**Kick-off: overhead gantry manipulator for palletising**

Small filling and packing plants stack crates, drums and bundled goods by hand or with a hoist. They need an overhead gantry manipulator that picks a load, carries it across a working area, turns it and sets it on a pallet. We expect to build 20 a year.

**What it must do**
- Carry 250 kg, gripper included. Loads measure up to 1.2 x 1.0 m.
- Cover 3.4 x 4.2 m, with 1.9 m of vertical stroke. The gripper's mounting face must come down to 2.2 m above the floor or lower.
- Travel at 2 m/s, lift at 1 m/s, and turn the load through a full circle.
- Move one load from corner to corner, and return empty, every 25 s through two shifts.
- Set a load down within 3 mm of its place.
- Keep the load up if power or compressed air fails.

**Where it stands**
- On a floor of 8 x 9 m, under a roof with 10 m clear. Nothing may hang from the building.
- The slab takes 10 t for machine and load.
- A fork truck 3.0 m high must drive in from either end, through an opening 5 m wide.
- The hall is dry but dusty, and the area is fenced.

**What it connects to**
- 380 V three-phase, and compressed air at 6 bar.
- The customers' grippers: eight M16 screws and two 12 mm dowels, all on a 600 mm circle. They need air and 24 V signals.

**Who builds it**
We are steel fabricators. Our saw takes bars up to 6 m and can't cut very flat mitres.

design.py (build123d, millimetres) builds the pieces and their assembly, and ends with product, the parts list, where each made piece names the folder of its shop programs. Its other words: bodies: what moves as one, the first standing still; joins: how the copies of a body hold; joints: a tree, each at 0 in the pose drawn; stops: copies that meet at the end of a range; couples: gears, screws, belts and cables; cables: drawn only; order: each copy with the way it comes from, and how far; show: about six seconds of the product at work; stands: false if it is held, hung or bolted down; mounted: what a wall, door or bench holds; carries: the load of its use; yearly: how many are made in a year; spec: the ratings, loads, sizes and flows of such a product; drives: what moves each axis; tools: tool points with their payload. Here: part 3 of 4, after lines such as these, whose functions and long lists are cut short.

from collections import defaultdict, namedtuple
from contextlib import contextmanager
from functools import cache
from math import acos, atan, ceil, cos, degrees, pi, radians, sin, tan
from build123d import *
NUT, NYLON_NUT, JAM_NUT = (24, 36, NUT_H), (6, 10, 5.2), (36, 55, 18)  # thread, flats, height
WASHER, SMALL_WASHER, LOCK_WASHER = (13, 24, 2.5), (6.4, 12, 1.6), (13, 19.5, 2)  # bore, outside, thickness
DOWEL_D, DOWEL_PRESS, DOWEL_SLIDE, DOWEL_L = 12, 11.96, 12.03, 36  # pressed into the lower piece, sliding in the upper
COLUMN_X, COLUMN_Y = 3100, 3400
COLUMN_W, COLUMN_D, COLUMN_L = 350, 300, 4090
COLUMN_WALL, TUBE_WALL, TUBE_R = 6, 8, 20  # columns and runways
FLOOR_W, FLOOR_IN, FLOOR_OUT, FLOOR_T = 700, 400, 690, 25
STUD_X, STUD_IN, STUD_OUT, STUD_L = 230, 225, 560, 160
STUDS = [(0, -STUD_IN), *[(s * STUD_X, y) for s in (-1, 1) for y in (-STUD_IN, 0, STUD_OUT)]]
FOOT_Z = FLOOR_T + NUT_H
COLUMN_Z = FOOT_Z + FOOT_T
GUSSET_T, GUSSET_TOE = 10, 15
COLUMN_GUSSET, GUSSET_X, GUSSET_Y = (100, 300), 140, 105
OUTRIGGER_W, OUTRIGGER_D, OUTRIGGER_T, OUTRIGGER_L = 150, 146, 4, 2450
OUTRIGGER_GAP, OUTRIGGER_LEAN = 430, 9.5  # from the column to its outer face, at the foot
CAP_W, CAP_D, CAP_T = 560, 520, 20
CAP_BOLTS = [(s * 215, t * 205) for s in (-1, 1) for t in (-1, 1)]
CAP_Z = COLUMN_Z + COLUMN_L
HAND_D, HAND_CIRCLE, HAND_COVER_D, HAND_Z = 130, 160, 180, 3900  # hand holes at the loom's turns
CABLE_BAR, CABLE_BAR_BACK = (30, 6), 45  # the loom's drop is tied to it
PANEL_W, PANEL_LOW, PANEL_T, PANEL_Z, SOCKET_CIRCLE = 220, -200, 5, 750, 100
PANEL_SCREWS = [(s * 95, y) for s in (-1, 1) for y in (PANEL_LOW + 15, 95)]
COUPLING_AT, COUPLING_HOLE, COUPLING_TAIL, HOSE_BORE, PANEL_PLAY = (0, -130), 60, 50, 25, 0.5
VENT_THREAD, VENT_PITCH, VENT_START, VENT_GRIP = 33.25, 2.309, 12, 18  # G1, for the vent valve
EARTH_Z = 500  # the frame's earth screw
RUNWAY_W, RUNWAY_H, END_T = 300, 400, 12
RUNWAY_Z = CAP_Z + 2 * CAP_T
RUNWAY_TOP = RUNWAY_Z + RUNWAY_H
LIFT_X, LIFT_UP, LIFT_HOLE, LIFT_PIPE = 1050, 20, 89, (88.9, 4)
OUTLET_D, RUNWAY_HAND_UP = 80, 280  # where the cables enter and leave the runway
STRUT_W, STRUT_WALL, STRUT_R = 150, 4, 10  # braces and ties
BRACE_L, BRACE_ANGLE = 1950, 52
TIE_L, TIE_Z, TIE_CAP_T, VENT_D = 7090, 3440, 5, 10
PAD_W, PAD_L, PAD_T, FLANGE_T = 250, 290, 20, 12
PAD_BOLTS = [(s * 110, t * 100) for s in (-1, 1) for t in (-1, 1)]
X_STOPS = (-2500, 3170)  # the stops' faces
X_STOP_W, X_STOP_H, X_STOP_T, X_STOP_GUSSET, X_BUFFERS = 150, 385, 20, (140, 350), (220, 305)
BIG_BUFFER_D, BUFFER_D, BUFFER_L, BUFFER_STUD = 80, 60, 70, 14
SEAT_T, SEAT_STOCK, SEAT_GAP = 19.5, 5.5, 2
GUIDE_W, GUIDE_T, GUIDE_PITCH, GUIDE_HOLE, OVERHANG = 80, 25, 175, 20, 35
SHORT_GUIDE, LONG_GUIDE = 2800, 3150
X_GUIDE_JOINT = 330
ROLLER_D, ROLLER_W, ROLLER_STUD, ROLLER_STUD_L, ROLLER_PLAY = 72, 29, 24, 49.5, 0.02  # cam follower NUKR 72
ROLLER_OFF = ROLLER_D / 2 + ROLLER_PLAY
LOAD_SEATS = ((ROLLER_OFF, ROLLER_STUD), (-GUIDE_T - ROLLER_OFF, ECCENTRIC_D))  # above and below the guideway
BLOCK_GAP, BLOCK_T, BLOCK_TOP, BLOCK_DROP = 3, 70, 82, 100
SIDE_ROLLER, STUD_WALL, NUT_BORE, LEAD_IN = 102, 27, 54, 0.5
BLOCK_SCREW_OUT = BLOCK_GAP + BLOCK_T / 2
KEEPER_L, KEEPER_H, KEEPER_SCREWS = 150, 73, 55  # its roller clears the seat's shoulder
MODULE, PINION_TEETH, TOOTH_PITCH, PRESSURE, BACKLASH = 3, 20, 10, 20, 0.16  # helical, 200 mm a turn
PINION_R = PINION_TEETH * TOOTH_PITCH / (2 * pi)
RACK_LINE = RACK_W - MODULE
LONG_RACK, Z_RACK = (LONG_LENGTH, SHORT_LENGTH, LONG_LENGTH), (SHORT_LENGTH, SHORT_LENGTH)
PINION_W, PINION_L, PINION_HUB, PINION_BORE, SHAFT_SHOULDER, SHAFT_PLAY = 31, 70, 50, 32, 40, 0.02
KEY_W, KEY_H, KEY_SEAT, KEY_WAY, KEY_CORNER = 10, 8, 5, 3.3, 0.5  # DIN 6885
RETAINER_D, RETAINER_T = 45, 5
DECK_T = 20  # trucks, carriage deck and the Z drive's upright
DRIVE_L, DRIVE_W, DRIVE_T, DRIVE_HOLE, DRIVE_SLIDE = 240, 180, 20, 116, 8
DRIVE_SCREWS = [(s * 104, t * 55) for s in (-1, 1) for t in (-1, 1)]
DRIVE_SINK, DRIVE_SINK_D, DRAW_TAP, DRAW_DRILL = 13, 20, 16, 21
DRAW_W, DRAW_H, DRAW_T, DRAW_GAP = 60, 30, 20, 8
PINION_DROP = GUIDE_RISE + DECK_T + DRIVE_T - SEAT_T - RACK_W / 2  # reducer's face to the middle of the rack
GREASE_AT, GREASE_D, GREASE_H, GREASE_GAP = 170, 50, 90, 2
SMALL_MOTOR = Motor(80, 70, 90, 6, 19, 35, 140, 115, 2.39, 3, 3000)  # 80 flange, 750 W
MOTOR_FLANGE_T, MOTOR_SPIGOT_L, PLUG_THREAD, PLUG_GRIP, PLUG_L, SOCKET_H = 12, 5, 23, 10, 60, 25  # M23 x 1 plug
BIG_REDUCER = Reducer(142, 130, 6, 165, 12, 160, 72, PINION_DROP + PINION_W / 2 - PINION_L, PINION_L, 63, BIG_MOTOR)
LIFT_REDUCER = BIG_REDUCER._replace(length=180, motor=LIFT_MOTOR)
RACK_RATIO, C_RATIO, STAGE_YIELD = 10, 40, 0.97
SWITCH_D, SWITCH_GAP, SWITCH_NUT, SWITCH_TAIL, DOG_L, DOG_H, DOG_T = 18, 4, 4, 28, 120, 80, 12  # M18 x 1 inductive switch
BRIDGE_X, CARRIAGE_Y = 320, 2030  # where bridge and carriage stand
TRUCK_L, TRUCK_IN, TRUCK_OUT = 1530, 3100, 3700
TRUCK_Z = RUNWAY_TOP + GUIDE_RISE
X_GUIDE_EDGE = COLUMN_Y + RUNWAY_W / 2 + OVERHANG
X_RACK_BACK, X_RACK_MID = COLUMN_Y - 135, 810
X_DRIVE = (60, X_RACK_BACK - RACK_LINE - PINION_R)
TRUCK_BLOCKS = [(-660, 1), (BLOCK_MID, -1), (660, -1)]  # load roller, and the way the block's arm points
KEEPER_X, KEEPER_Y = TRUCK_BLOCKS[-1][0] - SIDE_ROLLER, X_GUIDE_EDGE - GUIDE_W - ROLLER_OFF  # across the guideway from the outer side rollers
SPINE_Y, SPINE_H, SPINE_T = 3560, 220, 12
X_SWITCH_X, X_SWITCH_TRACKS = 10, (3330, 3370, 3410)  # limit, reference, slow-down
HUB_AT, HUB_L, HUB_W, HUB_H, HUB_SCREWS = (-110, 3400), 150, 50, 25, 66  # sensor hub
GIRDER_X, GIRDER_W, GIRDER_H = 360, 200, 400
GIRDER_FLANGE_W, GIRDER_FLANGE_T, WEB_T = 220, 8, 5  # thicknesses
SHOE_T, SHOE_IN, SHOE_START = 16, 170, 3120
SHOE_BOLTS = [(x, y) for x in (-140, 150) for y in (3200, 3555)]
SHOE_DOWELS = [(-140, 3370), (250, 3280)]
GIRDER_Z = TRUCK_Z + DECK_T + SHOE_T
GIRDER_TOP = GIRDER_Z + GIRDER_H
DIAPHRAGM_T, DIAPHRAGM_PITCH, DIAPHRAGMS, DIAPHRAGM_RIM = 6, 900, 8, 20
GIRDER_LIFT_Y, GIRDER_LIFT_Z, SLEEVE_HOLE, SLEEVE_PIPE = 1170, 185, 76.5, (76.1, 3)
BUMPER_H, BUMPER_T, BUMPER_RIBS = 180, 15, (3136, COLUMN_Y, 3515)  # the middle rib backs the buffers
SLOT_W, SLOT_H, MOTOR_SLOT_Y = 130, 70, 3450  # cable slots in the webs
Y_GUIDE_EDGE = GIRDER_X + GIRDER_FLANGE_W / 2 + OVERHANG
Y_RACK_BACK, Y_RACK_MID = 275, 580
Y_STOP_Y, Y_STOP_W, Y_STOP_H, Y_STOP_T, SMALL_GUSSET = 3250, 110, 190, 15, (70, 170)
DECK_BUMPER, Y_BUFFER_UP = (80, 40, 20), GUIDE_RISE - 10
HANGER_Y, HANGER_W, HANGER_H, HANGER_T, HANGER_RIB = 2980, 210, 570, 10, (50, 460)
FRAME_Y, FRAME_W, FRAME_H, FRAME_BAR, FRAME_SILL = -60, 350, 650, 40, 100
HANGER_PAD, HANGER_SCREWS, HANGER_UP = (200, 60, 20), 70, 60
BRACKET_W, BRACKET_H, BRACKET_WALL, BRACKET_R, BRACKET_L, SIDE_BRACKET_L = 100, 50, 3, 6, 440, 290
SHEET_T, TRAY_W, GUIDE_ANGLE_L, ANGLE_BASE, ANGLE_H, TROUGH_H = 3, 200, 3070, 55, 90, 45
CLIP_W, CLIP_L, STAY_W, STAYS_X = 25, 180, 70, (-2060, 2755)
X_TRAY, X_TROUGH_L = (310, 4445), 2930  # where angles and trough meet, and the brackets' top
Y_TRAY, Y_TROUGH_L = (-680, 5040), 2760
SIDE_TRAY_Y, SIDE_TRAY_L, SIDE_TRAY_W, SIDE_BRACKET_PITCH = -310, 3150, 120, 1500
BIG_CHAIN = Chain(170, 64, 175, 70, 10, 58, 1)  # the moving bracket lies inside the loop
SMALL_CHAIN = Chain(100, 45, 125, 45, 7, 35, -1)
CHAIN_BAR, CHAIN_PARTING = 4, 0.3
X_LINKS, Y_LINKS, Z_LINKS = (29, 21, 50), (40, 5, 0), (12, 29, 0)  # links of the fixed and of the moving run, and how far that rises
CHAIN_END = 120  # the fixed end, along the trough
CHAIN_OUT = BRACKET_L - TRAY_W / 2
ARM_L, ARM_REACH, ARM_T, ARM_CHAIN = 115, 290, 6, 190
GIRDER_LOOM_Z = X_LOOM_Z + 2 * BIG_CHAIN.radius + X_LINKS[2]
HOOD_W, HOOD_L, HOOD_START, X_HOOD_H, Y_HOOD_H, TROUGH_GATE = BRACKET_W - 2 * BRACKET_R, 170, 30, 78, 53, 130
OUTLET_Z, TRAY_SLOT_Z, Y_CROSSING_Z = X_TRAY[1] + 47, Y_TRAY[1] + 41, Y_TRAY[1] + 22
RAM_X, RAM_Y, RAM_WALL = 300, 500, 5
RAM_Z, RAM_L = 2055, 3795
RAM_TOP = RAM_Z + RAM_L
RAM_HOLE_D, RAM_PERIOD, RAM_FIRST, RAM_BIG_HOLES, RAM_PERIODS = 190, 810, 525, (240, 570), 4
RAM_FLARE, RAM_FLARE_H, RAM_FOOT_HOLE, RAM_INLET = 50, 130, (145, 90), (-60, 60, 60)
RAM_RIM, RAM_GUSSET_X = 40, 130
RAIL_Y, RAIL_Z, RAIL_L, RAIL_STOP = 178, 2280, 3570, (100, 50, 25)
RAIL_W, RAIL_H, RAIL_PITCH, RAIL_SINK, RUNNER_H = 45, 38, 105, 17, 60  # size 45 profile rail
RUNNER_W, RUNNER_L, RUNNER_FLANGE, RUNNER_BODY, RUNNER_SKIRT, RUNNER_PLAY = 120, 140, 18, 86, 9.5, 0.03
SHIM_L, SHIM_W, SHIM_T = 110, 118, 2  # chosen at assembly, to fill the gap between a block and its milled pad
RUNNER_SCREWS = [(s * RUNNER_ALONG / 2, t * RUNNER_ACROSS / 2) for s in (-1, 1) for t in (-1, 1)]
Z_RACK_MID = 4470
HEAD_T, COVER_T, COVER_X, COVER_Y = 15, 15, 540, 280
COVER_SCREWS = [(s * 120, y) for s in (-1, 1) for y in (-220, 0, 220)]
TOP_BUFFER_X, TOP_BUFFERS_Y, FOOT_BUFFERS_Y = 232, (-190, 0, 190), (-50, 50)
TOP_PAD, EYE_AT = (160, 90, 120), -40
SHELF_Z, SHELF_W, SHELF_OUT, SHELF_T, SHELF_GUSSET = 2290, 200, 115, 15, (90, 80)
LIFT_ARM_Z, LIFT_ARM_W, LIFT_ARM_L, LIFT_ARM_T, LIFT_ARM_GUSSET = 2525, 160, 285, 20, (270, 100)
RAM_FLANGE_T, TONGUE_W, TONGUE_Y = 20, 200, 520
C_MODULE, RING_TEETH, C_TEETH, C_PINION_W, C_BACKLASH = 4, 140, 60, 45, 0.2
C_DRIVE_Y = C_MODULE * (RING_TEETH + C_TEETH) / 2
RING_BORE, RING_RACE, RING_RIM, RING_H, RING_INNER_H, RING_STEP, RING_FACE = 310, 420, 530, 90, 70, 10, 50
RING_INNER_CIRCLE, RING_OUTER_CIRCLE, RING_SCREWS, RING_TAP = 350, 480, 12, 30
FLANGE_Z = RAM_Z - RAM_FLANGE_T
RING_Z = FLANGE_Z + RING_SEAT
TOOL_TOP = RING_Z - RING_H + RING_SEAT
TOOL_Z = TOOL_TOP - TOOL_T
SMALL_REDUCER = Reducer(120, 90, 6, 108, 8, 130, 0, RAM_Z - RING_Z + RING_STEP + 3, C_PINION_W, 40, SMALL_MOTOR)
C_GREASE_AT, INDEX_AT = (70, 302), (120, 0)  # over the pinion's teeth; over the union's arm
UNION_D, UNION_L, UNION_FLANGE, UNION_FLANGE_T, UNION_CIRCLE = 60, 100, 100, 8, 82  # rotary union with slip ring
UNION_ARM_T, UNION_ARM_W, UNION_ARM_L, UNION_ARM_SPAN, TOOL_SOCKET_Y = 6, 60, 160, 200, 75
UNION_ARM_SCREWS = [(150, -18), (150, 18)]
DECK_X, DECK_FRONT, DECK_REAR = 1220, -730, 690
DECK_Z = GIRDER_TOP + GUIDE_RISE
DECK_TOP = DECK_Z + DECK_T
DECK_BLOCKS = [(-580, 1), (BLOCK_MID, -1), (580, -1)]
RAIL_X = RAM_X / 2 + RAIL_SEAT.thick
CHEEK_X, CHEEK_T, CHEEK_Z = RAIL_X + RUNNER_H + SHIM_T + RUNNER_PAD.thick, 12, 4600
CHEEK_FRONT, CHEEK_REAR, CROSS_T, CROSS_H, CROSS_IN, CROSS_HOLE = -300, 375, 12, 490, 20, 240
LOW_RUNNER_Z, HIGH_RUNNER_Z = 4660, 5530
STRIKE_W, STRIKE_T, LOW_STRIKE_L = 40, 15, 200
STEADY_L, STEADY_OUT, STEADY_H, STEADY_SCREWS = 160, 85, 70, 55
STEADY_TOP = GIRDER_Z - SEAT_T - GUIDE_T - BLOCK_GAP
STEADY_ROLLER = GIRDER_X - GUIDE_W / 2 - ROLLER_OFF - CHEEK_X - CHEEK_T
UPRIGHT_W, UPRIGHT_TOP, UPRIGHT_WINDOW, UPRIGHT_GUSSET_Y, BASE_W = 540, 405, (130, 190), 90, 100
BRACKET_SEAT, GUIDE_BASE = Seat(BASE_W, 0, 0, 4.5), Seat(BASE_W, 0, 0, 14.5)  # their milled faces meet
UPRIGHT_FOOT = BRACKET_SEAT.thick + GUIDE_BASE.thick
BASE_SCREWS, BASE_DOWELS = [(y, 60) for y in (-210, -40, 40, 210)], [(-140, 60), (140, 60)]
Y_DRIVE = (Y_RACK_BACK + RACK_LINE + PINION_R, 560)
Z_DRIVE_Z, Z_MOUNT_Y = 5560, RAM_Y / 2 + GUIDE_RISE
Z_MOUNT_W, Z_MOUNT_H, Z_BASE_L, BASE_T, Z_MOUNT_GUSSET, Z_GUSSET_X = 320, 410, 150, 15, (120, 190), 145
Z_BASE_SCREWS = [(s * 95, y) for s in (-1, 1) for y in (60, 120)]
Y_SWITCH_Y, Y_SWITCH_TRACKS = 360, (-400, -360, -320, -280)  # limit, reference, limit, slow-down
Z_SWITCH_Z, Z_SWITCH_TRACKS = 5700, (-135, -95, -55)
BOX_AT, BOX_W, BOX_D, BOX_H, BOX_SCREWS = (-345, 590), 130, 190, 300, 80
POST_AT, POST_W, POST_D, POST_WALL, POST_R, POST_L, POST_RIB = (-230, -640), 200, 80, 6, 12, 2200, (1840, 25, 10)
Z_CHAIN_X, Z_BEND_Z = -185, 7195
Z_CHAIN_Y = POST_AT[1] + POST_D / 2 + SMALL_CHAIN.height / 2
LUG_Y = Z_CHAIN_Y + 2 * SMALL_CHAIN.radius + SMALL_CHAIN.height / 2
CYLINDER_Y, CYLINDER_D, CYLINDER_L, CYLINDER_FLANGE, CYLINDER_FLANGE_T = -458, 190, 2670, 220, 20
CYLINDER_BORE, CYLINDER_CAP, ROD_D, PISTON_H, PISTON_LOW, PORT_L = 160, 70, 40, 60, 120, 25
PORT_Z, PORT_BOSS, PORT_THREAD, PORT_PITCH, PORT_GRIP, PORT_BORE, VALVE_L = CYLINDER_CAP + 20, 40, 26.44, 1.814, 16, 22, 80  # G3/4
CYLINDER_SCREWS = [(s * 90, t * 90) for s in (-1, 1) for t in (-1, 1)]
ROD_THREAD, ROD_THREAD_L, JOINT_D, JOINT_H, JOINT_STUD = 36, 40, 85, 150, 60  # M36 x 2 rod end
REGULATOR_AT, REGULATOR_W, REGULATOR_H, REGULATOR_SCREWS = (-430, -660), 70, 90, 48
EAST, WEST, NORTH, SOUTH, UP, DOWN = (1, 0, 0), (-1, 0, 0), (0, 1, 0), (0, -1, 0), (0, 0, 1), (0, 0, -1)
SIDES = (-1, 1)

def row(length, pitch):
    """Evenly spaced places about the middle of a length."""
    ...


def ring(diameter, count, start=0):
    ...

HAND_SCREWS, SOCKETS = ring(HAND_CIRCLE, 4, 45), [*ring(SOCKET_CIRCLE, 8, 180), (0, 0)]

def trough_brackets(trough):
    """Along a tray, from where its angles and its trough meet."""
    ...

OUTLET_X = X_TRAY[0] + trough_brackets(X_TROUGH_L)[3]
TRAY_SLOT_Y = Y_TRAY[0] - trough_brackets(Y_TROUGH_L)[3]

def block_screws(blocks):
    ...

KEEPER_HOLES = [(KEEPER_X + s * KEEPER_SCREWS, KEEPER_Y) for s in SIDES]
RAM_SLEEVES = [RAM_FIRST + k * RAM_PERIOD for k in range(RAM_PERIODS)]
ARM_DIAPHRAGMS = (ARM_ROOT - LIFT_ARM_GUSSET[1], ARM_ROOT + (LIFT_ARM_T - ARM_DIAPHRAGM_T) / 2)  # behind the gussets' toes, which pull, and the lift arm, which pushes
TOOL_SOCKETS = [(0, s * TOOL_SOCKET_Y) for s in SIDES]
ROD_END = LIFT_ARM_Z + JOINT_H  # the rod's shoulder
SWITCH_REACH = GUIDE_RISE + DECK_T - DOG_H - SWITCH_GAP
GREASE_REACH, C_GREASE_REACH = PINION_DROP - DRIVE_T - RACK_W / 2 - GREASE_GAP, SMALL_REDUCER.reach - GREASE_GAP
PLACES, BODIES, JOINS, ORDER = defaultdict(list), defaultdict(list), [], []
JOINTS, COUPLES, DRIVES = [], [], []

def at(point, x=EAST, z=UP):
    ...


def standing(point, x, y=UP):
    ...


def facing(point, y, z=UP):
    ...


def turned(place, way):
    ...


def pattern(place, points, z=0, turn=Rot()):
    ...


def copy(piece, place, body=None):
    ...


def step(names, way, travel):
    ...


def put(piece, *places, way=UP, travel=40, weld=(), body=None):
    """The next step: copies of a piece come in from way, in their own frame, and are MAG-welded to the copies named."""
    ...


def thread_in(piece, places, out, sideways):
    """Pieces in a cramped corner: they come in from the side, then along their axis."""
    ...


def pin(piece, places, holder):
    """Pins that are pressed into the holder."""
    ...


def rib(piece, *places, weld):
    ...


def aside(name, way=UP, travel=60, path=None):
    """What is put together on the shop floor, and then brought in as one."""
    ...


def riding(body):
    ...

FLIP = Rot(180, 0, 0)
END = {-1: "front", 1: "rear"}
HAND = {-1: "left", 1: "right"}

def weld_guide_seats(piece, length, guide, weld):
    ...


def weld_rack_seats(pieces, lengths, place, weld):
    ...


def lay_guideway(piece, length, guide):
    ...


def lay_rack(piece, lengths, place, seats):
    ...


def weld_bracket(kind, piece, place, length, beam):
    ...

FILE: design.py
def weld_tray(tray, kind, trough_length, beams, hood_h):
    """tray: on the beam's side at the brackets' top, where angles and trough meet; x runs toward the trough, -y outward."""
    stations = trough_brackets(trough_length)
    brackets = [weld_bracket(kind, f"{kind} bracket", tray * at((x, 0, -BRACKET_H / 2), SOUTH), BRACKET_L, beam) for x, beam in zip(stations, beams)]
    for s in SIDES:
        angle = put(f"{kind} angle", tray * facing((-GUIDE_ANGLE_L / 2, s * (TRAY_W - ANGLE_BASE) / 2 - CHAIN_OUT, 0), (0, s, 0)), weld=brackets[:3])
    channel = put(f"{kind} trough", tray * Pos(0, -CHAIN_OUT), weld=brackets[2:])
    put(f"{kind} hood", tray * at((stations[3], -HOOD_START, hood_h), SOUTH, DOWN), way=DOWN, weld=brackets[3:4])
    if kind == "Runway":
        for k, s in [(k, s) for k in range(len(stations)) for s in SIDES][1:-1]:
            put("Tray clip", tray * facing((stations[k] + s * BRACKET_W / 2, -CHAIN_OUT, 0), (s, 0, 0), DOWN), weld=brackets[k:k + 1])
        for x, carried in zip(STAYS_X, (angle, channel)):
            put("Tray stay", tray * at((x - X_TRAY[0], 0, -BRACKET_H / 2), SOUTH), way=DOWN, weld=beams[0] + carried)


def fit_grommet(piece, place, wall, behind_hood=False):
    name = thread_in(piece, [place], HOOD_START / 2, [turned(place, (150, 0, 0))]) if behind_hood else put(piece, place)
    JOINS.append([*name, *wall, "snap"])


def chain_place(tray, links):
    return tray * Pos(CHAIN_END - links[0] * BIG_CHAIN.pitch, -CHAIN_OUT, SHEET_T + BIG_CHAIN.height / 2 + BIG_CHAIN.radius)


def arm_place(chain, links):
    return chain * Pos((links[1] - 1) * BIG_CHAIN.pitch, ARM_CHAIN - ARM_REACH / 2, BIG_CHAIN.radius - BIG_CHAIN.height / 2 + links[2]) * Rot(0, 180, 0)


def lay_chain(piece, size, links, place, fixed, moving, way):
    step([copy(f"{piece} run", place, fixed), copy(f"{piece} loop", place, moving)], turned(place, way), 250)
    for count, run, inward, body in ((links[0], -1, -1, fixed), (links[1], 1, size.bracket, moving)):
        face = -run * inward  # the side of the run on which its bracket lies
        spot = place * at(((count - 0.5) * size.pitch, 0, run * size.radius + face * (size.height / 2 - CHAIN_BAR) + links[2] * (run > 0)), EAST, (0, 0, -face))
        holes, in_trough = [(0, s * size.screws) for s in SIDES], size is BIG_CHAIN and run < 0
        put("Trough screw" if in_trough else "Chain screw", *pattern(spot, holes), travel=20, body=body)
        if in_trough:
            put("Nylon nut", *pattern(spot, holes, -CHAIN_BAR - SHEET_T, FLIP), body=body)


def hook_blocks(blocks, edge, outward, along):
    """Roller blocks with their three rollers each, pushed on to a guideway from the side."""
    for roller, arm in blocks:
        place = facing(Vector(edge) + Vector(along) * roller, outward)
        hand = round(arm * Vector(turned(place, EAST)).dot(Vector(along)))
        with aside(f"roller block {len(PLACES['Roller nut']) // 3 + 1}", outward):
            put(f"{HAND[hand].capitalize()} roller block", place)
            load, counter = [place * at((0, BLOCK_GAP, z), EAST, SOUTH) for z, _ in LOAD_SEATS]
            fit_rollers("Cam follower", load)
            fit_rollers("Eccentric follower", counter, place * at((hand * SIDE_ROLLER, ROLLER_OFF, BLOCK_GAP), EAST, DOWN))


def fit_rollers(piece, *places):
    put(piece, *places, travel=ROLLER_STUD_L + 5)
    put("Roller nut", *[place * Pos(0, 0, -STUD_WALL) * FLIP for place in places], travel=60)


def gear_motor(axis, carrier, face, size, kind, socket):
    """Stacks the motor on a reducer whose flange lies on face, and names the bodies that turn."""
    top = face * Pos(0, 0, size.length) * Rot(0, 0, socket)
    motor = size.motor
    case, rotor = copy(f"{kind} motor", top), copy(f"{kind} rotor", top, f"{axis} rotor")
    step([case, rotor], turned(top, UP), motor.shaft_l + 10)
    put(f"{kind} motor screw", *pattern(top, ring(motor.circle, 4, 45), MOTOR_FLANGE_T), travel=motor.length + 20)
    put("Motor plug", top * at((motor.flange / 2 + SOCKET_H - PLUG_GRIP, 0, motor.socket), UP, EAST), travel=15)
    for part in ("pinion", "rotor"):
        JOINTS.append({"name": f"{axis} {part}", "type": "hinge", "on": carrier, "moves": f"{axis} {part}", "at": list(face.position), "axis": list(turned(face, UP))})
    return case, rotor


def fit_reducer(axis, kind, face, spin, ratio):
    parts = [copy(f"{kind} reducer", face), copy(f"{kind} output", spin, f"{axis} pinion"), copy(f"{kind} input", spin, f"{axis} rotor")]
    step(parts, turned(face, UP), 160)
    COUPLES.append({"follows": f"{axis} rotor", "drive": f"{axis} pinion", "ratio": ratio, "between": [parts[2], parts[1]], "unit": True})
    return parts[2]


def fit_pinion(axis, piece, key, spin, size):
    with riding(f"{axis} pinion"):
        put(key, spin * at((PINION_BORE / 2 - KEY_SEAT, 0, -size.reach - size.width / 2), UP, EAST), travel=10)
        pinion, = put(piece, spin * Pos(0, 0, -size.reach - size.width), way=DOWN, travel=size.width + 10)
        end = spin * Pos(0, 0, -size.reach - size.width) * FLIP
        put("Pinion retainer", end, travel=10)
        put("Lock washer", end * Pos(0, 0, RETAINER_T), travel=10)
        put("Pinion bolt", end * Pos(0, 0, RETAINER_T + LOCK_WASHER[2]), travel=30)
    return pinion


def draw_block_place(face):
    return face * standing((0, DRIVE_W / 2 + DRAW_GAP + DRAW_T, -DRIVE_T), EAST)


def rack_drive(axis, joint, carrier, face, kind, rack_name, slip, socket, grease_side):
    """face: the reducer's flange, +y toward the rack. slip: how the drive moves along the rack as the joint's value rises."""
    size, servo = (LIFT_REDUCER, "Lift") if kind == "Lift" else (BIG_REDUCER, "Servo")
    spin = face * Rot(0, 0, 90)
    with aside(f"{axis} drive", path=[turned(face, (0, -DRIVE_SLIDE, 0)), turned(face, (0, 0, PINION_DROP + 40))]):
        put("Drive plate", face)
        hub = fit_reducer(axis, kind, face, spin, RACK_RATIO)
        put("Reducer screw", *pattern(face, ring(BIG_REDUCER.circle, 4, 45), DRIVE_SINK - DRIVE_T, FLIP), travel=45)
        pinion = fit_pinion(axis, "Helical pinion", "Long key", spin, size)
        motor = gear_motor(axis, carrier, face, size, servo, socket)
    JOINS.append([motor[1], hub, "clamp"])
    put("Washer", *pattern(face, DRIVE_SCREWS), travel=10)
    put("Drive screw", *pattern(face, DRIVE_SCREWS, WASHER[2]), travel=45)
    put("Draw screw", draw_block_place(face) * Pos(0, DRIVE_T / 2) * FLIP, travel=45)
    put("Grease cartridge", face * Pos(grease_side * GREASE_AT, PINION_R, -DRIVE_T), travel=GREASE_REACH + 5)
    sense = round(Vector(turned(face, EAST)).dot(Vector(slip)))
    COUPLES.append({"follows": f"{axis} pinion", "drive": joint, "ratio": sense * 360 / (PINION_TEETH * TOOTH_PITCH), "between": [pinion, rack_name]})
    force, speed = size.motor.torque * RACK_RATIO * STAGE_YIELD / PINION_R * 1000, size.motor.rpm / 60 / RACK_RATIO * PINION_TEETH * TOOTH_PITCH
    DRIVES.append({"joint": joint, "by": list(motor), "rated": int(force), "peak": int(size.motor.peak * force), "speed": speed, "brake": True})


BRIDGE = Pos(BRIDGE_X, 0, 0)
CARRIAGE = Pos(BRIDGE_X, CARRIAGE_Y, 0)
X_TRAY_PLACE = Pos(X_TRAY[0], -COLUMN_Y - RUNWAY_W / 2, X_TRAY[1])
Y_TRAY_PLACE = BRIDGE * at((-GIRDER_X - GIRDER_W / 2, *Y_TRAY), SOUTH)
X_CHAIN, Y_CHAIN = chain_place(X_TRAY_PLACE, X_LINKS), chain_place(Y_TRAY_PLACE, Y_LINKS)
Z_CHAIN = CARRIAGE * at((Z_CHAIN_X, Z_CHAIN_Y + SMALL_CHAIN.radius, Z_BEND_Z), DOWN, NORTH)
PANEL = at((COLUMN_X, COLUMN_D / 2 - COLUMN_Y, PANEL_Z), WEST, NORTH)
DRIVE_Z = TRUCK_Z + DECK_T + DRIVE_T
X_FACES = {s: BRIDGE * facing((X_DRIVE[0], s * X_DRIVE[1], DRIVE_Z), (0, s, 0)) for s in SIDES}
Y_FACE = CARRIAGE * facing((*Y_DRIVE, DECK_TOP + DRIVE_T), WEST)
Z_FACE = CARRIAGE * facing((0, Z_MOUNT_Y + DECK_T + DRIVE_T, Z_DRIVE_Z), EAST, NORTH)
C_FACE = CARRIAGE * Pos(0, C_DRIVE_Y, RAM_Z)
STRIKE_TOP = DECK_TOP + UPRIGHT_TOP + STRIKE_T

# Each linear axis runs from buffer to buffer. On X and Y a slow-down switch trips SLOW_ZONE before each buffer; from there the safety controller
# holds the axis under a ramp of 2 m/s2 down to 0.5 m/s, or sets the brakes, which stop it from 2 m/s in 700. The limit switches trip OVERRUN before
# the buffers, and stop it from 0.5 m/s in 70, the reaction time included. Buffers, stops and bulkheads take 0.5 m/s with the drives still pushing.
# For work on its drive or cylinder, the ram is let down on its buffers, and the vent valve is turned and padlocked.
X_RANGE = (X_STOPS[0] + BUFFER_L + TRUCK_L / 2 - BRIDGE_X, X_STOPS[1] - BUFFER_L - TRUCK_L / 2 - BRIDGE_X)
Y_RANGE = (BUFFER_L - Y_STOP_Y - DECK_FRONT - CARRIAGE_Y, Y_STOP_Y - BUFFER_L - DECK_REAR - CARRIAGE_Y)
Z_RANGE = (STRIKE_TOP + BUFFER_L - RAM_TOP - HEAD_T, CHEEK_Z - STRIKE_T - BUFFER_L - SHELF_Z)
C_RANGE, SLOW_ZONE, OVERRUN, Z_OVERRUN = (-180, 180), 1100, 100, 60
trip = lambda travel, end, before: travel[end > 0] + end * (DOG_L / 2 - before)


def brace_ends(sx, sy):
    """The pads' places under the runway and on the column, and the brace's own."""
    lean = radians(BRACE_ANGLE)
    stack = PAD_T + FLANGE_T
    foot = Vector(sx * (COLUMN_X - COLUMN_W / 2 - stack), sy * COLUMN_Y, RUNWAY_Z - stack - BRACE_L * sin(lean))
    along = Vector(-sx * cos(lean), 0, sin(lean))
    head = foot + along * BRACE_L
    return (at(head + Vector(UP) * stack, EAST, DOWN), at(foot + Vector(sx * stack, 0, 0), UP, (-sx, 0, 0)),
            standing(foot, along, (sx * sin(lean), 0, cos(lean))))


def tie_pad(sx, sy):
    return at((sx * (COLUMN_X + COLUMN_W / 2), sy * COLUMN_Y, TIE_Z), UP, (sx, 0, 0))


def bolt_flanges(pads):
    for pad in pads:
        thread_in("Strut bolt", pattern(pad, PAD_BOLTS, PAD_T + FLANGE_T), 35, [turned(pad, (0, 2 * y, 0)) for _, y in PAD_BOLTS])

def erect_column(sx, sy):
    """The outriggers point away from the bay, across the runways; the front right column's points along its runway."""
    feeds = (sx, sy) == (1, -1)
    base = facing((sx * COLUMN_X, sy * COLUMN_Y, 0), (0, sy, 0))
    raked, half = (EAST, COLUMN_W / 2) if feeds else ((0, sy, 0), COLUMN_D / 2)
    ground = facing(base.position, raked)
    put("Floor plate", ground)
    put("Foot stud", *pattern(ground, STUDS, STUD_L + 1))
    put("Nut", *pattern(ground, STUDS, FLOOR_T), travel=STUD_L)
    with aside(f"{END[sy]} {HAND[sx]} column", travel=STUD_L):
        foot = put("Foot plate", ground * Pos(0, 0, FOOT_Z))
        shaft = put("Feed column" if feeds else "Column", base * at((0, 0, COLUMN_Z), UP, NORTH), way=EAST, weld=foot)
        if feeds:
            put("Cable bar", base * standing((0, CABLE_BAR_BACK, HAND_Z), EAST), way=NORTH, travel=CAP_Z - HAND_Z + 40, weld=shaft)
        cap = put("Cap plate", base * Pos(0, 0, CAP_Z), weld=shaft)
        flanks = [((s * COLUMN_W / 2, t * GUSSET_Y), (s, 0, 0)) for s in SIDES for t in SIDES]
        faces = [((s * GUSSET_X, t * COLUMN_D / 2), (0, t, 0)) for t in SIDES for s in SIDES]
        rib("Column gusset", *[base * standing((*p, COLUMN_Z), out) for p, out in flanks + faces if turned(base, out) != raked], weld=foot + shaft)
        rib("Column gusset", *[base * standing((*p, CAP_Z), out, DOWN) for p, out in (flanks if feeds else faces)], weld=cap + shaft)
        lean = radians(OUTRIGGER_LEAN)
        rake = ground * at((0, half + OUTRIGGER_GAP, COLUMN_Z), (0, -sin(lean), cos(lean)), (0, -cos(lean), -sin(lean)))
        channel = put("Outrigger", rake, way=(1, 0, -1), weld=foot + shaft)
        put("Outrigger back", rake * Pos(0, 0, OUTRIGGER_D), way=NORTH, travel=2 * OUTRIGGER_W, weld=channel)
        put("Strut pad", brace_ends(sx, sy)[1], tie_pad(sx, sy), weld=shaft)
    put("Nut", *pattern(ground, STUDS, COLUMN_Z), travel=STUD_L)


def under_stop(thickness, rib_size):
    """From a stop's face: under its plate, and under its gussets' toes."""
    return thickness / 2, thickness + rib_size[0] - GUSSET_TOE / 2


def erect_runway(sy):
    y, out, middle = sy * COLUMN_Y, (0, sy, 0), RUNWAY_Z + RUNWAY_H / 2
    guides = [facing((X_GUIDE_JOINT + s * SHORT_GUIDE / 2, sy * X_GUIDE_EDGE, RUNWAY_TOP + SEAT_T), out) for s in SIDES]
    rack_place = facing((X_RACK_MID, sy * X_RACK_BACK, RUNWAY_TOP + SEAT_T), (0, -sy, 0))
    stops = [at((x + s * X_STOP_T, y, RUNWAY_TOP), (0, -s, 0), (-s, 0, 0)) for s, x in zip(SIDES, X_STOPS)]
    with aside(f"{END[sy]} runway"):
        beam = put(f"{END[sy].capitalize()} runway", Pos(0, y, middle))
        put("Runway sleeve", *[at((s * LIFT_X, y, middle + LIFT_UP), EAST, NORTH) for s in SIDES], travel=RUNWAY_W + 10, weld=beam)
        stubs = []
        for sx, stop_x in zip(SIDES, X_STOPS):
            end = lambda s: at((sx * (COLUMN_X + s * (CAP_W - END_T) / 2), y, RUNWAY_Z), (0, sx, 0), (sx, 0, 0))
            backing = [standing((stop_x + sx * x, y, RUNWAY_TOP - TUBE_WALL), (0, sx, 0)) for x in under_stop(X_STOP_T, X_STOP_GUSSET)]
            if sx < 0:
                put("Runway bulkhead", *backing, travel=350, weld=beam)
            plate = put("Runway end plate", end(-1), weld=beam)
            stub = put("Runway stub", Pos(sx * COLUMN_X, y, middle), way=(sx, 0, 0), weld=plate)
            if sx > 0:
                put("Runway bulkhead", *backing, travel=350, weld=stub)
            plate += put("Runway end plate", end(1), weld=stub)
            put("Cap plate", Pos(sx * COLUMN_X, y, CAP_Z + CAP_T), way=DOWN, weld=stub + plate)
            put("Strut pad", brace_ends(sx, sy)[0], weld=beam)
            stubs.append(stub)
        guide_seats = [weld_guide_seats("Runway seat", SHORT_GUIDE, guide, beam) for guide in guides][-1]
        rack_seats = weld_rack_seats(("Runway rack seat", "Runway middle seat", "Runway rack seat"), LONG_RACK, rack_place, beam)
        JOINS.extend([name, *stubs[1], "weld"] for name in (guide_seats[sy > 0], rack_seats[-(sy < 0)]))  # these run on over the right stub
        for s, stop, under in zip(SIDES, stops, (beam, stubs[1])):
            plate = put("Runway stop", stop, way=NORTH, weld=under)
            rib("Stop gusset", *[standing(stop.position + Vector(0, t * (X_STOP_W / 2 - GUSSET_TOE)), (s, 0, 0)) for t in SIDES], weld=plate + under)
        dogs = zip((trip(X_RANGE, sy, OVERRUN), X_RANGE[0] / 2, trip(X_RANGE, sy, SLOW_ZONE)), X_SWITCH_TRACKS)  # the two references square the bridge
        put("Runway dog", *[standing((BRIDGE_X + X_SWITCH_X + x, sy * track, RUNWAY_TOP), EAST) for x, track in dogs], way=NORTH, weld=beam)
        if sy < 0:
            weld_tray(X_TRAY_PLACE, "Runway", X_TROUGH_L, [beam] * 4 + stubs[1:], X_HOOD_H)
            fit_grommet("Runway grommet", at((COLUMN_X, y, RUNWAY_Z), EAST, DOWN), stubs[1])
            fit_grommet("Runway grommet", at((OUTLET_X, y - RUNWAY_W / 2, OUTLET_Z), EAST, SOUTH), beam, behind_hood=True)
        for guide in guides:
            lay_guideway("Short guideway", SHORT_GUIDE, guide)
        rack_name = lay_rack("Long rack", LONG_RACK, rack_place, rack_seats)
        put("Runway buffer", *[stop * Pos(0, up, X_STOP_T) for stop in stops for up in X_BUFFERS])
    caps = [Pos(sx * COLUMN_X, y) for sx in SIDES]
    put("Cap bolt", *[place for cap in caps for place in pattern(cap, CAP_BOLTS, CAP_Z, FLIP)], travel=85)
    put("Nut", *[place for cap in caps for place in pattern(cap, CAP_BOLTS, RUNWAY_Z)], travel=45)
    return rack_name


def erect_struts(sx):
    for sy in SIDES:
        *pads, place = brace_ends(sx, sy)
        with aside(f"{END[sy]} {HAND[sx]} brace", (-sx, 0, -1)):
            brace = put("Knee brace", place)
            put("Strut flange", *[pad * Pos(0, 0, PAD_T) for pad in pads], way=DOWN, weld=brace)
        bolt_flanges(pads)
    x, halves = sx * (COLUMN_X + COLUMN_W / 2 + PAD_T + FLANGE_T + STRUT_W / 2), []
    with aside(f"{HAND[sx]} tie", (sx, 0, 0)):
        for sy in SIDES:
            halves = put("Cross tie", at((x, 0, TIE_Z), (0, sy, 0)), way=EAST, weld=halves)
            put("Tie cap", at((x, sy * TIE_L / 2, TIE_Z), EAST, (0, sy, 0)), weld=halves)
            put("Strut flange", tie_pad(sx, sy) * Pos(0, 0, PAD_T), way=DOWN, weld=halves)
    bolt_flanges([tie_pad(sx, sy) for sy in SIDES])


SOCKET_KINDS = ["Servo socket"] * 5 + ["Signal socket"] * 3 + ["Air coupling"]


def fit_panel():
    with aside("connector panel", NORTH, COUPLING_TAIL + 20):
        put("Connector panel", PANEL)
        for kind, place in zip(SOCKET_KINDS, pattern(PANEL, SOCKETS, PANEL_T)):
            put(kind, place)
        put("Socket nut", *pattern(PANEL, SOCKETS, 0, FLIP))
        put("Hose coupling", PANEL * Pos(*COUPLING_AT, PANEL_T), travel=COUPLING_TAIL + 10)
        put("Coupling nut", PANEL * Pos(*COUPLING_AT) * FLIP, travel=COUPLING_TAIL + 10)
    put("Panel screw", *pattern(PANEL, PANEL_SCREWS, PANEL_T))
    put("Vent valve", PANEL * Pos(*COUPLING_AT, PANEL_T + VENT_START))
    for cover in (PANEL * Pos(0, HAND_Z - PANEL_Z), at((OUTLET_X, RUNWAY_W / 2 - COLUMN_Y, RUNWAY_Z + RUNWAY_HAND_UP), EAST, NORTH)):
        put("Hand cover", cover)
        put("Panel screw", *pattern(cover, HAND_SCREWS, SHEET_T))
    put("Earth washer", PANEL * Pos(0, EARTH_Z - PANEL_Z))
    put("Earth screw", PANEL * Pos(0, EARTH_Z - PANEL_Z, SMALL_WASHER[2]))


def mount_truck(sy):
    hook_blocks(TRUCK_BLOCKS, (BRIDGE_X, sy * X_GUIDE_EDGE, TRUCK_Z - BLOCK_TOP), (0, sy, 0), EAST)
    with aside(f"{END[sy]} truck"):
        plate = put("Truck plate", BRIDGE * at((0, sy * COLUMN_Y, TRUCK_Z + DECK_T / 2), EAST, (0, 0, sy)))
        put("Truck spine", BRIDGE * standing((0, sy * SPINE_Y, TRUCK_Z + DECK_T), EAST), way=NORTH, weld=plate)
        put("Draw block", draw_block_place(X_FACES[sy]), way=NORTH, weld=plate)
    top = BRIDGE * Pos(0, 0, TRUCK_Z + DECK_T)
    put("Block screw", *pattern(top, [(x, sy * (X_GUIDE_EDGE + BLOCK_SCREW_OUT)) for x in block_screws(TRUCK_BLOCKS[1:2])]), travel=50)
    put("Proximity switch", *pattern(top, [(X_SWITCH_X, sy * y) for y in X_SWITCH_TRACKS]), travel=SWITCH_REACH + 5)
    put("Sensor hub", top * Pos(HUB_AT[0], sy * HUB_AT[1]))
    put("Hub screw", *pattern(top, [(HUB_AT[0], sy * HUB_AT[1] + s * HUB_SCREWS) for s in SIDES], HUB_H), travel=45)


def mount_girder(sx):
    x, out = BRIDGE_X + sx * GIRDER_X, (sx, 0, 0)
    edge = lambda across, y, z: (BRIDGE_X + sx * across, y, z)
    upper = [facing(edge(Y_GUIDE_EDGE, s * LONG_GUIDE / 2, GIRDER_TOP + SEAT_T), out) for s in SIDES]
    lower = [facing(edge(GIRDER_X - GUIDE_W / 2, s * SHORT_GUIDE / 2, GIRDER_Z - SEAT_T), (-sx, 0, 0), DOWN) for s in SIDES]
    rack_place = facing(edge(Y_RACK_BACK, Y_RACK_MID, GIRDER_TOP + SEAT_T), EAST)
    stops = [at((x, s * (Y_STOP_Y + Y_STOP_T), GIRDER_TOP), (s, 0, 0), (0, -s, 0)) for s in SIDES]
    pads = [at(edge(GIRDER_X + GIRDER_W / 2, y, GIRDER_Z + HANGER_UP), NORTH, EAST) for y in (-HANGER_Y, FRAME_Y, HANGER_Y)]
    rack_name = None
    with aside(f"{HAND[sx]} girder"):
        bottom = put("Girder flange", at((x, 0, GIRDER_Z), NORTH))
        diaphragms = put("Girder diaphragm", *[standing((x, (k - (DIAPHRAGMS - 1) / 2) * DIAPHRAGM_PITCH, GIRDER_Z + GIRDER_H / 2), EAST) for k in range(DIAPHRAGMS)], way=NORTH, weld=bottom)
        web = lambda piece, s: put(piece, standing((x + s * (GIRDER_W - WEB_T) / 2, 0, GIRDER_Z), NORTH), way=(0, 0, s), weld=bottom + diaphragms)
        inner, outer = web("Motor web" if sx < 0 else "Girder web", -sx), web("Tray web" if sx < 0 else "Girder web", sx)
        put("Girder sleeve", *[at((x, s * GIRDER_LIFT_Y, GIRDER_Z + GIRDER_LIFT_Z), UP, out) for s in SIDES], travel=GIRDER_W + 10, weld=inner + outer)
        top = put("Girder flange", at((x, 0, GIRDER_TOP - GIRDER_FLANGE_T), NORTH), weld=inner + outer)
        for sy, stop in zip(SIDES, stops):
            backing = [standing((x, sy * (Y_STOP_Y + y), GIRDER_TOP - GIRDER_FLANGE_T), (-sy, 0, 0)) for y in under_stop(Y_STOP_T, SMALL_GUSSET)]
            put("Girder bulkhead", *backing, travel=480, weld=top + inner + outer)
            shoe = put("Girder shoe", at((x, sy * COLUMN_Y, GIRDER_Z - SHOE_T / 2), out, (0, 0, sx * sy)), way=(0, 0, -sx * sy), weld=bottom)
            end = put("Girder end plate", standing((x, sy * (TRUCK_OUT - END_T / 2), GIRDER_Z), out), way=(0, 0, -sx * sy), weld=shoe + top + outer)
            ribs = rib("Bumper rib", *[standing((x, sy * y, GIRDER_Z), out) for y in BUMPER_RIBS], weld=shoe + outer)
            put("Bumper plate", at(edge(TRUCK_L / 2 - BUMPER_T, sy * (BUMPER_RIBS[0] + BUMPER_RIBS[-1]) / 2, GIRDER_Z + BUMPER_H / 2), NORTH, out), weld=shoe + ribs)
            plate = put("Girder stop", stop, way=NORTH, weld=top)
            rib("Girder stop gusset", standing(stop.position, (0, sy, 0)), weld=plate + top)
            if sx < 0 and sy < 0:
                put("Chain arm", arm_place(X_CHAIN, X_LINKS), way=SOUTH, weld=end)
                feed_end = end
        for guide in upper:
            weld_guide_seats("Girder top seat", LONG_GUIDE, guide, top)
        for guide in lower:
            weld_guide_seats("Girder bottom seat", SHORT_GUIDE, guide, bottom)
        if sx < 0:
            dogs = [*zip((trip(Y_RANGE, -1, OVERRUN), Y_RANGE[0] / 2, trip(Y_RANGE, 1, OVERRUN)), Y_SWITCH_TRACKS), *[(trip(Y_RANGE, s, SLOW_ZONE), Y_SWITCH_TRACKS[-1]) for s in SIDES]]
            put("Switch dog", *[standing((BRIDGE_X + track, CARRIAGE_Y + Y_SWITCH_Y + y, GIRDER_TOP), NORTH) for y, track in dogs], way=NORTH, weld=top)
            weld_tray(Y_TRAY_PLACE, "Girder", Y_TROUGH_L, [outer] * 5, Y_HOOD_H)
            fit_grommet("Girder grommet", at((x, -TRUCK_OUT, GIRDER_LOOM_Z), EAST, SOUTH), feed_end)
            fit_grommet("Slot grommet", at((x - GIRDER_W / 2, TRAY_SLOT_Y, TRAY_SLOT_Z), NORTH, WEST), outer, behind_hood=True)
            for sy in SIDES:
                fit_grommet("Slot grommet", at((x + GIRDER_W / 2, sy * MOTOR_SLOT_Y, GIRDER_LOOM_Z), NORTH, EAST), inner)
        else:
            rack_seats = weld_rack_seats(("Girder rack seat", "Girder middle seat", "Girder rack seat"), LONG_RACK, rack_place, top)
            put("Hanger pad", *pads, weld=outer)
            stations = [SIDE_TRAY_Y - SIDE_TRAY_L / 2 + k * SIDE_BRACKET_PITCH for k in (1, 0, -1)]
            brackets = [weld_bracket("Girder", "Side bracket", Pos(x + GIRDER_W / 2, y, Y_TRAY[1] - BRACKET_H / 2), SIDE_BRACKET_L, outer) for y in stations]
            put("Side tray", at((x + GIRDER_W / 2 + SIDE_BRACKET_L - SIDE_TRAY_W / 2, SIDE_TRAY_Y, Y_TRAY[1]), SOUTH), weld=brackets)
            rack_name = lay_rack("Long rack", LONG_RACK, rack_place, rack_seats)
        for guide in upper:
            lay_guideway("Long guideway", LONG_GUIDE, guide)
        for guide in lower:
            lay_guideway("Short guideway", SHORT_GUIDE, guide)
        put("Buffer", *[stop * Pos(0, Y_BUFFER_UP, Y_STOP_T) for stop in stops])
    on_shoes = lambda points, z: [Pos(*edge(GIRDER_X + across, sy * y, z)) for sy in SIDES for across, y in points]
    # Only the front truck is dowelled. The rear one finds its place on its own runway, and is then screwed tight.
    pin("Dowel", on_shoes(SHOE_DOWELS, GIRDER_Z - DOWEL_L)[:len(SHOE_DOWELS)], "Truck plate-1")
    put("Shoe screw", *on_shoes(SHOE_BOLTS, GIRDER_Z))
    put("Long block screw", *on_shoes([(across - GIRDER_X, X_GUIDE_EDGE + BLOCK_SCREW_OUT) for across in block_screws(TRUCK_BLOCKS[2:])], GIRDER_Z), travel=65)
    # Each truck grips its guideway on both edges, so no side load reaches its pinion. The runways yield to an error of gauge with some 3 kN a millimetre.
    for sy in SIDES:
        keeper = Pos(*edge(KEEPER_X, sy * KEEPER_Y, TRUCK_Z))
        with aside(f"{END[sy]} {HAND[sx]} keeper", out, 500):
            put("Keeper block", keeper)
            fit_rollers("Eccentric follower", keeper * Pos(0, 0, -KEEPER_H) * FLIP)
    put("Long block screw", *on_shoes([(across - GIRDER_X, y) for across, y in KEEPER_HOLES], GIRDER_Z), travel=65)
    if sx > 0:
        faces = [pad * Pos(0, 0, HANGER_PAD[2]) for pad in pads]
        for sy, face in zip(SIDES, faces[::2]):
            with aside(f"{END[sy]} hanger", EAST):
                hanger = put("Sensor hanger", face)
                put("Hanger rib", face * standing((0, -HANGER_PAD[1], HANGER_T), UP, SOUTH), way=EAST, weld=hanger)
        put("Sensor frame", faces[1])
        put("Hanger screw", *[face * Pos(s * HANGER_SCREWS, 0, HANGER_T) for face in faces for s in SIDES])
    return rack_name


def runners(sx, z):
    return [CARRIAGE * at((sx * RAIL_X, s * RAIL_Y, z), UP, (sx, 0, 0)) for s in SIDES]


def weld_pads(kind, sx, z, plate):
    """The right rear rail is the master: only its blocks lie against a shoulder."""
    for s, runner in zip(SIDES, runners(sx, z)):
        put(f"{kind} datum pad" if sx + s == 2 else f"{kind} pad", runner * Pos(0, RUNNER_W / 2, RUNNER_H + SHIM_T) * FLIP, weld=plate)


def slide_on_runners(z):
    put("Runner block", *runners(-1, z), *runners(1, z), way=EAST, travel=RAIL_Z + RAIL_L - z + RUNNER_L, body="carriage")


def screw_runners(sx, z):
    """The blocks are on their rails already, so the screws strain nothing."""
    for s, runner in zip(SIDES, runners(sx, z)):
        put("Runner shim", runner * Pos(0, 0, RUNNER_H), way=(0, -s * sx, 0), travel=300)
        put("Runner screw", *pattern(runner, RUNNER_SCREWS, CHEEK_X + CHEEK_T - RAIL_X))


def bracket_foot(sx):
    return CARRIAGE * facing((sx * CHEEK_X, 0, DECK_TOP), (sx, 0, 0))


def fit_guide_bracket(sx):
    """It is set to the upper blocks, screwed down, and dowelled where it then stands."""
    foot = bracket_foot(sx)
    with aside(f"{HAND[sx]} guide bracket", (sx, 0, 0)):
        base = put("Guide base", foot * Pos(0, 0, BRACKET_SEAT.thick) * Rot(0, 180, 0), way=DOWN)
        upright = put("Guide upright", foot * standing((0, 0, UPRIGHT_FOOT), WEST), way=NORTH, weld=base)
        rib("Guide gusset", *[foot * standing((s * UPRIGHT_GUSSET_Y, CHEEK_T, UPRIGHT_FOOT), NORTH) for s in SIDES], weld=base + upright)
        put("Upper strike bar", foot * Pos(0, 0, UPRIGHT_TOP), weld=upright)
        weld_pads("Upright", sx, HIGH_RUNNER_Z, upright)
    screw_runners(sx, HIGH_RUNNER_Z)
    put("Guide screw", *pattern(foot, BASE_SCREWS, UPRIGHT_FOOT), travel=45)
    pin("Dowel", pattern(foot, BASE_DOWELS, UPRIGHT_FOOT - DOWEL_L), "Deck-1")


def mount_carriage():
    deck_top = CARRIAGE * Pos(0, 0, DECK_TOP)
    for sx in SIDES:
        hook_blocks(DECK_BLOCKS, (BRIDGE_X + sx * Y_GUIDE_EDGE, CARRIAGE_Y, DECK_Z - BLOCK_TOP), (sx, 0, 0), NORTH)
    with aside("carriage", travel=DECK_Z - CHEEK_Z + 200):
        deck = put("Deck", CARRIAGE * Pos(0, 0, DECK_Z))
        cheeks = put("Housing cheek", *[CARRIAGE * standing((s * (CHEEK_X + CHEEK_T / 2), 0, CHEEK_Z), NORTH) for s in SIDES], way=SOUTH, weld=deck)
        put("Housing cross plate", *[CARRIAGE * standing((0, y, DECK_Z - CROSS_H / 2), EAST) for y in (CHEEK_FRONT + CROSS_IN, CHEEK_REAR - CROSS_IN)],
            way=SOUTH, travel=CROSS_H + 250, weld=deck + cheeks)
        for s, cheek in zip(SIDES, cheeks):
            put("Lower strike bar", CARRIAGE * at((s * CHEEK_X, 0, CHEEK_Z), NORTH, DOWN), weld=[cheek])
            weld_pads("Cheek", s, LOW_RUNNER_Z, [cheek])
            put("Bracket seat", bracket_foot(s) * Pos(0, 0, BRACKET_SEAT.thick), weld=deck)
        for y, inward in ((DECK_FRONT, NORTH), (DECK_REAR, SOUTH)):
            put("Deck bumper", *[CARRIAGE * facing((s * GIRDER_X, y, DECK_Z - DECK_BUMPER[1] / 2), DOWN, inward) for s in SIDES], way=NORTH, weld=deck)
        post = put("Chain post", deck_top * at((*POST_AT, 0), UP, NORTH), way=EAST, weld=deck)
        length, width, thickness = POST_RIB
        put("Post rib", deck_top * Pos(*POST_AT) * at((-thickness / 2, -(POST_D + width) / 2, length / 2), UP, EAST), way=NORTH, weld=deck + post)
        put("Chain arm", arm_place(Y_CHAIN, Y_LINKS), way=DOWN, weld=deck)
        put("Draw block", draw_block_place(Y_FACE), way=NORTH, weld=deck)
    put("Block screw", *pattern(deck_top, [(s * (Y_GUIDE_EDGE + BLOCK_SCREW_OUT), y) for s in SIDES for y in block_screws(DECK_BLOCKS)]), travel=50)
    for sx in SIDES:
        steady = CARRIAGE * facing((sx * (CHEEK_X + CHEEK_T), 0, STEADY_TOP), (sx, 0, 0))
        with aside(f"{HAND[sx]} steady", path=[(0, 0, -38), (sx * STRIKE_W, 0, 0), (0, 0, -160)]):
            put("Steady block", steady)
            fit_rollers("Eccentric follower", steady * Pos(0, STEADY_ROLLER))
        put("Steady screw", *[steady * at((s * STEADY_SCREWS, STEADY_OUT, -STEADY_H / 2), EAST, NORTH) for s in SIDES], travel=105)
    foot = deck_top * Pos(0, Z_MOUNT_Y)
    with aside("lift drive bracket"):
        base = put("Lift drive base", foot)
        upright = put("Lift drive upright", foot * standing((0, DECK_T, BASE_T), EAST), way=NORTH, weld=base)
        rib("Lift drive gusset", *[foot * standing((s * Z_GUSSET_X, DECK_T, BASE_T), NORTH) for s in SIDES], weld=base + upright)
        put("Lift draw block", draw_block_place(Z_FACE), way=NORTH, weld=upright)
    put("Bracket screw", *pattern(foot, Z_BASE_SCREWS, BASE_T))
    put("Proximity switch", *pattern(deck_top, [(x, Y_SWITCH_Y) for x in Y_SWITCH_TRACKS]), travel=SWITCH_REACH + 5)
    put("Proximity switch", *[CARRIAGE * at((x, Z_MOUNT_Y + DECK_T, Z_SWITCH_Z), EAST, NORTH) for x in Z_SWITCH_TRACKS], travel=SWITCH_REACH + 5)
    for piece, spot, screws, lug in (("Junction box", BOX_AT, BOX_SCREWS, 4), ("Air regulator", REGULATOR_AT, REGULATOR_SCREWS, 5)):
        put(piece, deck_top * Pos(*spot))
        put("Box screw", *pattern(deck_top * Pos(*spot), [(s * screws, 0) for s in SIDES], lug))
    rod = CARRIAGE * Pos(0, CYLINDER_Y, ROD_END)
    step([copy("Cylinder barrel", deck_top * Pos(0, CYLINDER_Y)), copy("Cylinder rod", rod, "ram")], UP, DECK_TOP - ROD_END + 2 * ROD_THREAD_L)
    put("Cylinder screw", *pattern(deck_top * Pos(0, CYLINDER_Y), CYLINDER_SCREWS, CYLINDER_FLANGE_T))
    put("Burst valve", deck_top * at((-CYLINDER_D / 2 - PORT_L, CYLINDER_Y, PORT_Z), NORTH, WEST))


def mount_ram():
    foot = CARRIAGE * Pos(0, 0, RAM_Z)
    rails = [rail for sx in SIDES for rail in runners(sx, RAIL_Z + RAIL_L / 2)]
    shelves = [CARRIAGE * facing((sx * RAM_X / 2, 0, SHELF_Z), (sx, 0, 0)) for sx in SIDES]
    rack_place = CARRIAGE * facing((PINION_R + RACK_LINE, RAM_Y / 2 + SEAT_T, Z_RACK_MID), WEST, NORTH)
    arm = CARRIAGE * facing((0, -RAM_Y / 2, LIFT_ARM_Z), SOUTH)
    put("Floating joint", CARRIAGE * Pos(0, CYLINDER_Y, LIFT_ARM_Z), way=DOWN, travel=ROD_THREAD_L + 10)
    with aside("ram", DOWN, RAM_TOP - CHEEK_Z + 100):
        face = lambda s: foot * at((s * (RAM_X - RAM_WALL) / 2, 0, 0), UP, (s, 0, 0))
        wall = lambda s, weld: put("Ram side", foot * at((0, s * (RAM_Y - RAM_WALL) / 2, 0), UP, NORTH), way=(0, 0, s), weld=weld)
        faces = put("Ram face", face(-1))
        sides = [wall(-1, faces)]
        diaphragms = put("Arm diaphragm", *[foot * Pos(0, 0, z) for z in ARM_DIAPHRAGMS], way=EAST, travel=RAM_X, weld=faces + sides[0])
        diaphragms += put("Ram diaphragm", *[foot * Pos(0, 0, z + RAM_PERIOD / 2) for z in RAM_SLEEVES], way=EAST, travel=RAM_X, weld=faces + sides[0])
        sides.append(wall(1, faces + diaphragms))
        faces += put("Ram face", face(1), weld=sides[0] + sides[1] + diaphragms)  # its diaphragms are reached through its large holes
        put("Ram sleeve", *[foot * at((0, 0, z), UP, EAST) for z in RAM_SLEEVES], travel=RAM_X + 10, weld=faces)
        flange = put("Ram flange", foot * Pos(0, 0, -RAM_FLANGE_T), way=DOWN, weld=faces + sides[0] + sides[1])
        put("Ram head", foot * Pos(0, 0, RAM_L), weld=faces + sides[0] + sides[1])
        for s, side, plate, shelf in zip(SIDES, sides, faces, shelves):
            rib("Ram gusset", *[foot * standing((t * RAM_GUSSET_X, s * RAM_Y / 2, 0), (0, s, 0)) for t in SIDES], weld=flange + side)
            put("Rail seat", *[rail * Pos(t * RAIL_L / 4, -RAIL_W / 2) for rail in rails[s + 1:s + 3] for t in SIDES], weld=[plate])
            put("Rail stop", *[CARRIAGE * facing((s * (RAM_X + RAIL_STOP[1]) / 2, t * RAIL_Y, RAIL_Z), (s, 0, 0), DOWN) for t in SIDES], way=NORTH, weld=[plate])
            ledge = put("Buffer shelf", shelf, way=NORTH, weld=[plate])
            rib("Shelf gusset", *[shelf * standing((t * (SHELF_W / 2 - GUSSET_TOE), 0, -SHELF_T), NORTH, DOWN) for t in SIDES], weld=ledge + [plate])
        ledge = put("Lift arm", arm, way=NORTH, weld=sides[0])
        rib("Lift arm gusset", *[arm * standing((t * (LIFT_ARM_W / 2 - GUSSET_TOE), 0, -LIFT_ARM_T), NORTH, DOWN) for t in SIDES], weld=ledge + sides[0])
        rack_seats = weld_rack_seats(["Ram rack seat"] * len(Z_RACK), Z_RACK, rack_place, sides[1])
        dogs = zip((trip(Z_RANGE, -1, Z_OVERRUN), Z_RANGE[1] / 2, trip(Z_RANGE, 1, Z_OVERRUN)), Z_SWITCH_TRACKS)
        put("Switch dog", *[CARRIAGE * standing((track, RAM_Y / 2, Z_SWITCH_Z - z), UP, NORTH) for z, track in dogs], way=NORTH, weld=sides[1])
        fit_grommet("Ram grommet", foot * at((RAM_INLET[0], -RAM_Y / 2, RAM_L - RAM_INLET[1]), EAST, SOUTH), sides[0])
        put("Profile rail", *rails)
        put("Rail screw", *[place for rail in rails for place in pattern(rail, [(x, 0) for x in row(RAIL_L, RAIL_PITCH)], RAIL_H - RAIL_SINK)], travel=60)
        rack_name = lay_rack("Ram rack", Z_RACK, rack_place, rack_seats)
        put("Buffer", *[shelf * Pos(x, TOP_BUFFER_X - RAM_X / 2) for shelf in shelves for x in FOOT_BUFFERS_Y])
        slide_on_runners(LOW_RUNNER_Z)
    slide_on_runners(HIGH_RUNNER_Z)
    with riding("carriage"):
        for sx in reversed(SIDES):  # the master rail's side first
            screw_runners(sx, LOW_RUNNER_Z)
            fit_guide_bracket(sx)
    for k in range(2):  # locked against each other
        put("Jam nut", CARRIAGE * Pos(0, CYLINDER_Y, LIFT_ARM_Z - LIFT_ARM_T - k * JAM_NUT[2]) * FLIP, travel=JOINT_STUD)
    lid = CARRIAGE * Pos(0, 0, RAM_TOP + HEAD_T)
    with aside("ram cover", travel=BUFFER_L + 20):
        cover = put("Ram cover", lid)
        put("Chain lug", lid * standing((Z_CHAIN_X, LUG_Y, COVER_T), EAST), way=NORTH, weld=cover)
        put("Buffer", *pattern(lid, [(s * TOP_BUFFER_X, y) for s in SIDES for y in TOP_BUFFERS_Y], 0, FLIP))
        put("Head buffer", lid * Pos(0, TOP_PAD[2], COVER_T))
        put("Eye bolt", lid * Pos(0, EYE_AT, COVER_T))
        put("Nut", lid * Pos(0, EYE_AT) * FLIP)
    put("Cover screw", *pattern(lid, COVER_SCREWS, COVER_T))
    return rack_name

def mount_turning_axis():
    centre = CARRIAGE * Pos(0, 0, RING_Z)
    gear = copy("Slewing gear ring", centre, "tool")
    step([copy("Slewing inner ring", centre), gear], DOWN, 60)
    put("Slewing screw", *pattern(centre, ring(RING_INNER_CIRCLE, RING_SCREWS, 15), -RING_INNER_H, FLIP), travel=115)
    spin = C_FACE * Rot(0, 0, 180 / C_TEETH)
    hub = fit_reducer("C", "Turning", C_FACE, spin, C_RATIO)
    put("Turning reducer screw", *pattern(C_FACE, ring(SMALL_REDUCER.circle, 4, 45), -RAM_FLANGE_T, FLIP), travel=45)
    pinion = fit_pinion("C", "Turning pinion", "Short key", spin, SMALL_REDUCER)
    motor = gear_motor("C", "ram", C_FACE, SMALL_REDUCER, "Turning", 0)
    JOINS.append([motor[1], hub, "clamp"])
    thread_in("Short grease cartridge", [CARRIAGE * Pos(*C_GREASE_AT, RAM_Z)], C_GREASE_REACH + 5, [(150, 100, 0)])
    under = CARRIAGE * Pos(0, 0, FLANGE_Z)
    step([copy("Union stator", under), copy("Union rotor", under, "tool")], DOWN, UNION_L + 20)
    put("Union screw", *pattern(under, ring(UNION_CIRCLE, 4, 45), -UNION_FLANGE_T, FLIP))
    put("Index switch", under * Pos(*INDEX_AT, -SWITCH_NUT), way=DOWN)
    with riding("tool"):
        top = CARRIAGE * Pos(0, 0, TOOL_TOP)
        with aside("tool plate", DOWN):
            put("Tool plate", CARRIAGE * Pos(0, 0, TOOL_Z))
            put("Union arm", top)
            put("Box screw", *pattern(top, UNION_ARM_SCREWS, UNION_ARM_T))
            for kind, place in zip(("Air coupling", "Signal socket"), pattern(top, TOOL_SOCKETS, 0, FLIP)):
                put(kind, place)
            put("Socket nut", *pattern(top, TOOL_SOCKETS, UNION_ARM_T))
        put("Tool plate screw", *pattern(CARRIAGE, ring(RING_OUTER_CIRCLE, RING_SCREWS, 15), TOOL_Z, FLIP), travel=50)
    COUPLES.append({"follows": "C pinion", "drive": "C", "ratio": -RING_TEETH / C_TEETH, "between": [pinion, gear]})
    gearing = C_RATIO * RING_TEETH / C_TEETH
    torque = round(SMALL_MOTOR.torque * gearing * STAGE_YIELD ** 3)
    DRIVES.append({"joint": "C", "by": list(motor), "rated": torque, "peak": SMALL_MOTOR.peak * torque, "speed": round(6 * SMALL_MOTOR.rpm / gearing), "brake": True})


def erect():
    """The whole machine, from the floor up. Screws, studs and nuts on what moves are set with threadlocker."""
    for sy in SIDES:
        for sx in SIDES:
            erect_column(sx, sy)
    x_racks = {sy: erect_runway(sy) for sy in SIDES}
    for sx in SIDES:
        erect_struts(sx)
    fit_panel()
    with riding("bridge"):
        for sy in SIDES:
            mount_truck(sy)
        y_rack = [mount_girder(sx) for sx in SIDES][1]
        for sy in SIDES:
            rack_drive(f"X {END[sy]}", "X", "bridge", X_FACES[sy], "Travel", x_racks[sy], EAST, 90 + 90 * sy, -sy)
    with riding("carriage"):
        mount_carriage()
        rack_drive("Y", "Y", "carriage", Y_FACE, "Travel", y_rack, NORTH, 180, -1)
    with riding("ram"):
        z_rack = mount_ram()
    with riding("carriage"):
        rack_drive("Z", "Z", "carriage", Z_FACE, "Lift", z_rack, DOWN, -90, -1)
    with riding("ram"):
        mount_turning_axis()
    lay_chain("Runway chain", BIG_CHAIN, X_LINKS, X_CHAIN, "frame", "bridge", UP)
    lay_chain("Girder chain", BIG_CHAIN, Y_LINKS, Y_CHAIN, "bridge", "carriage", UP)
    lay_chain("Ram chain", SMALL_CHAIN, Z_LINKS, Z_CHAIN, "carriage", "ram", WEST)


# ================================================================ cables and hoses
Core = namedtuple("Core", "d finish offset")  # offset: its place in the loom, across and up
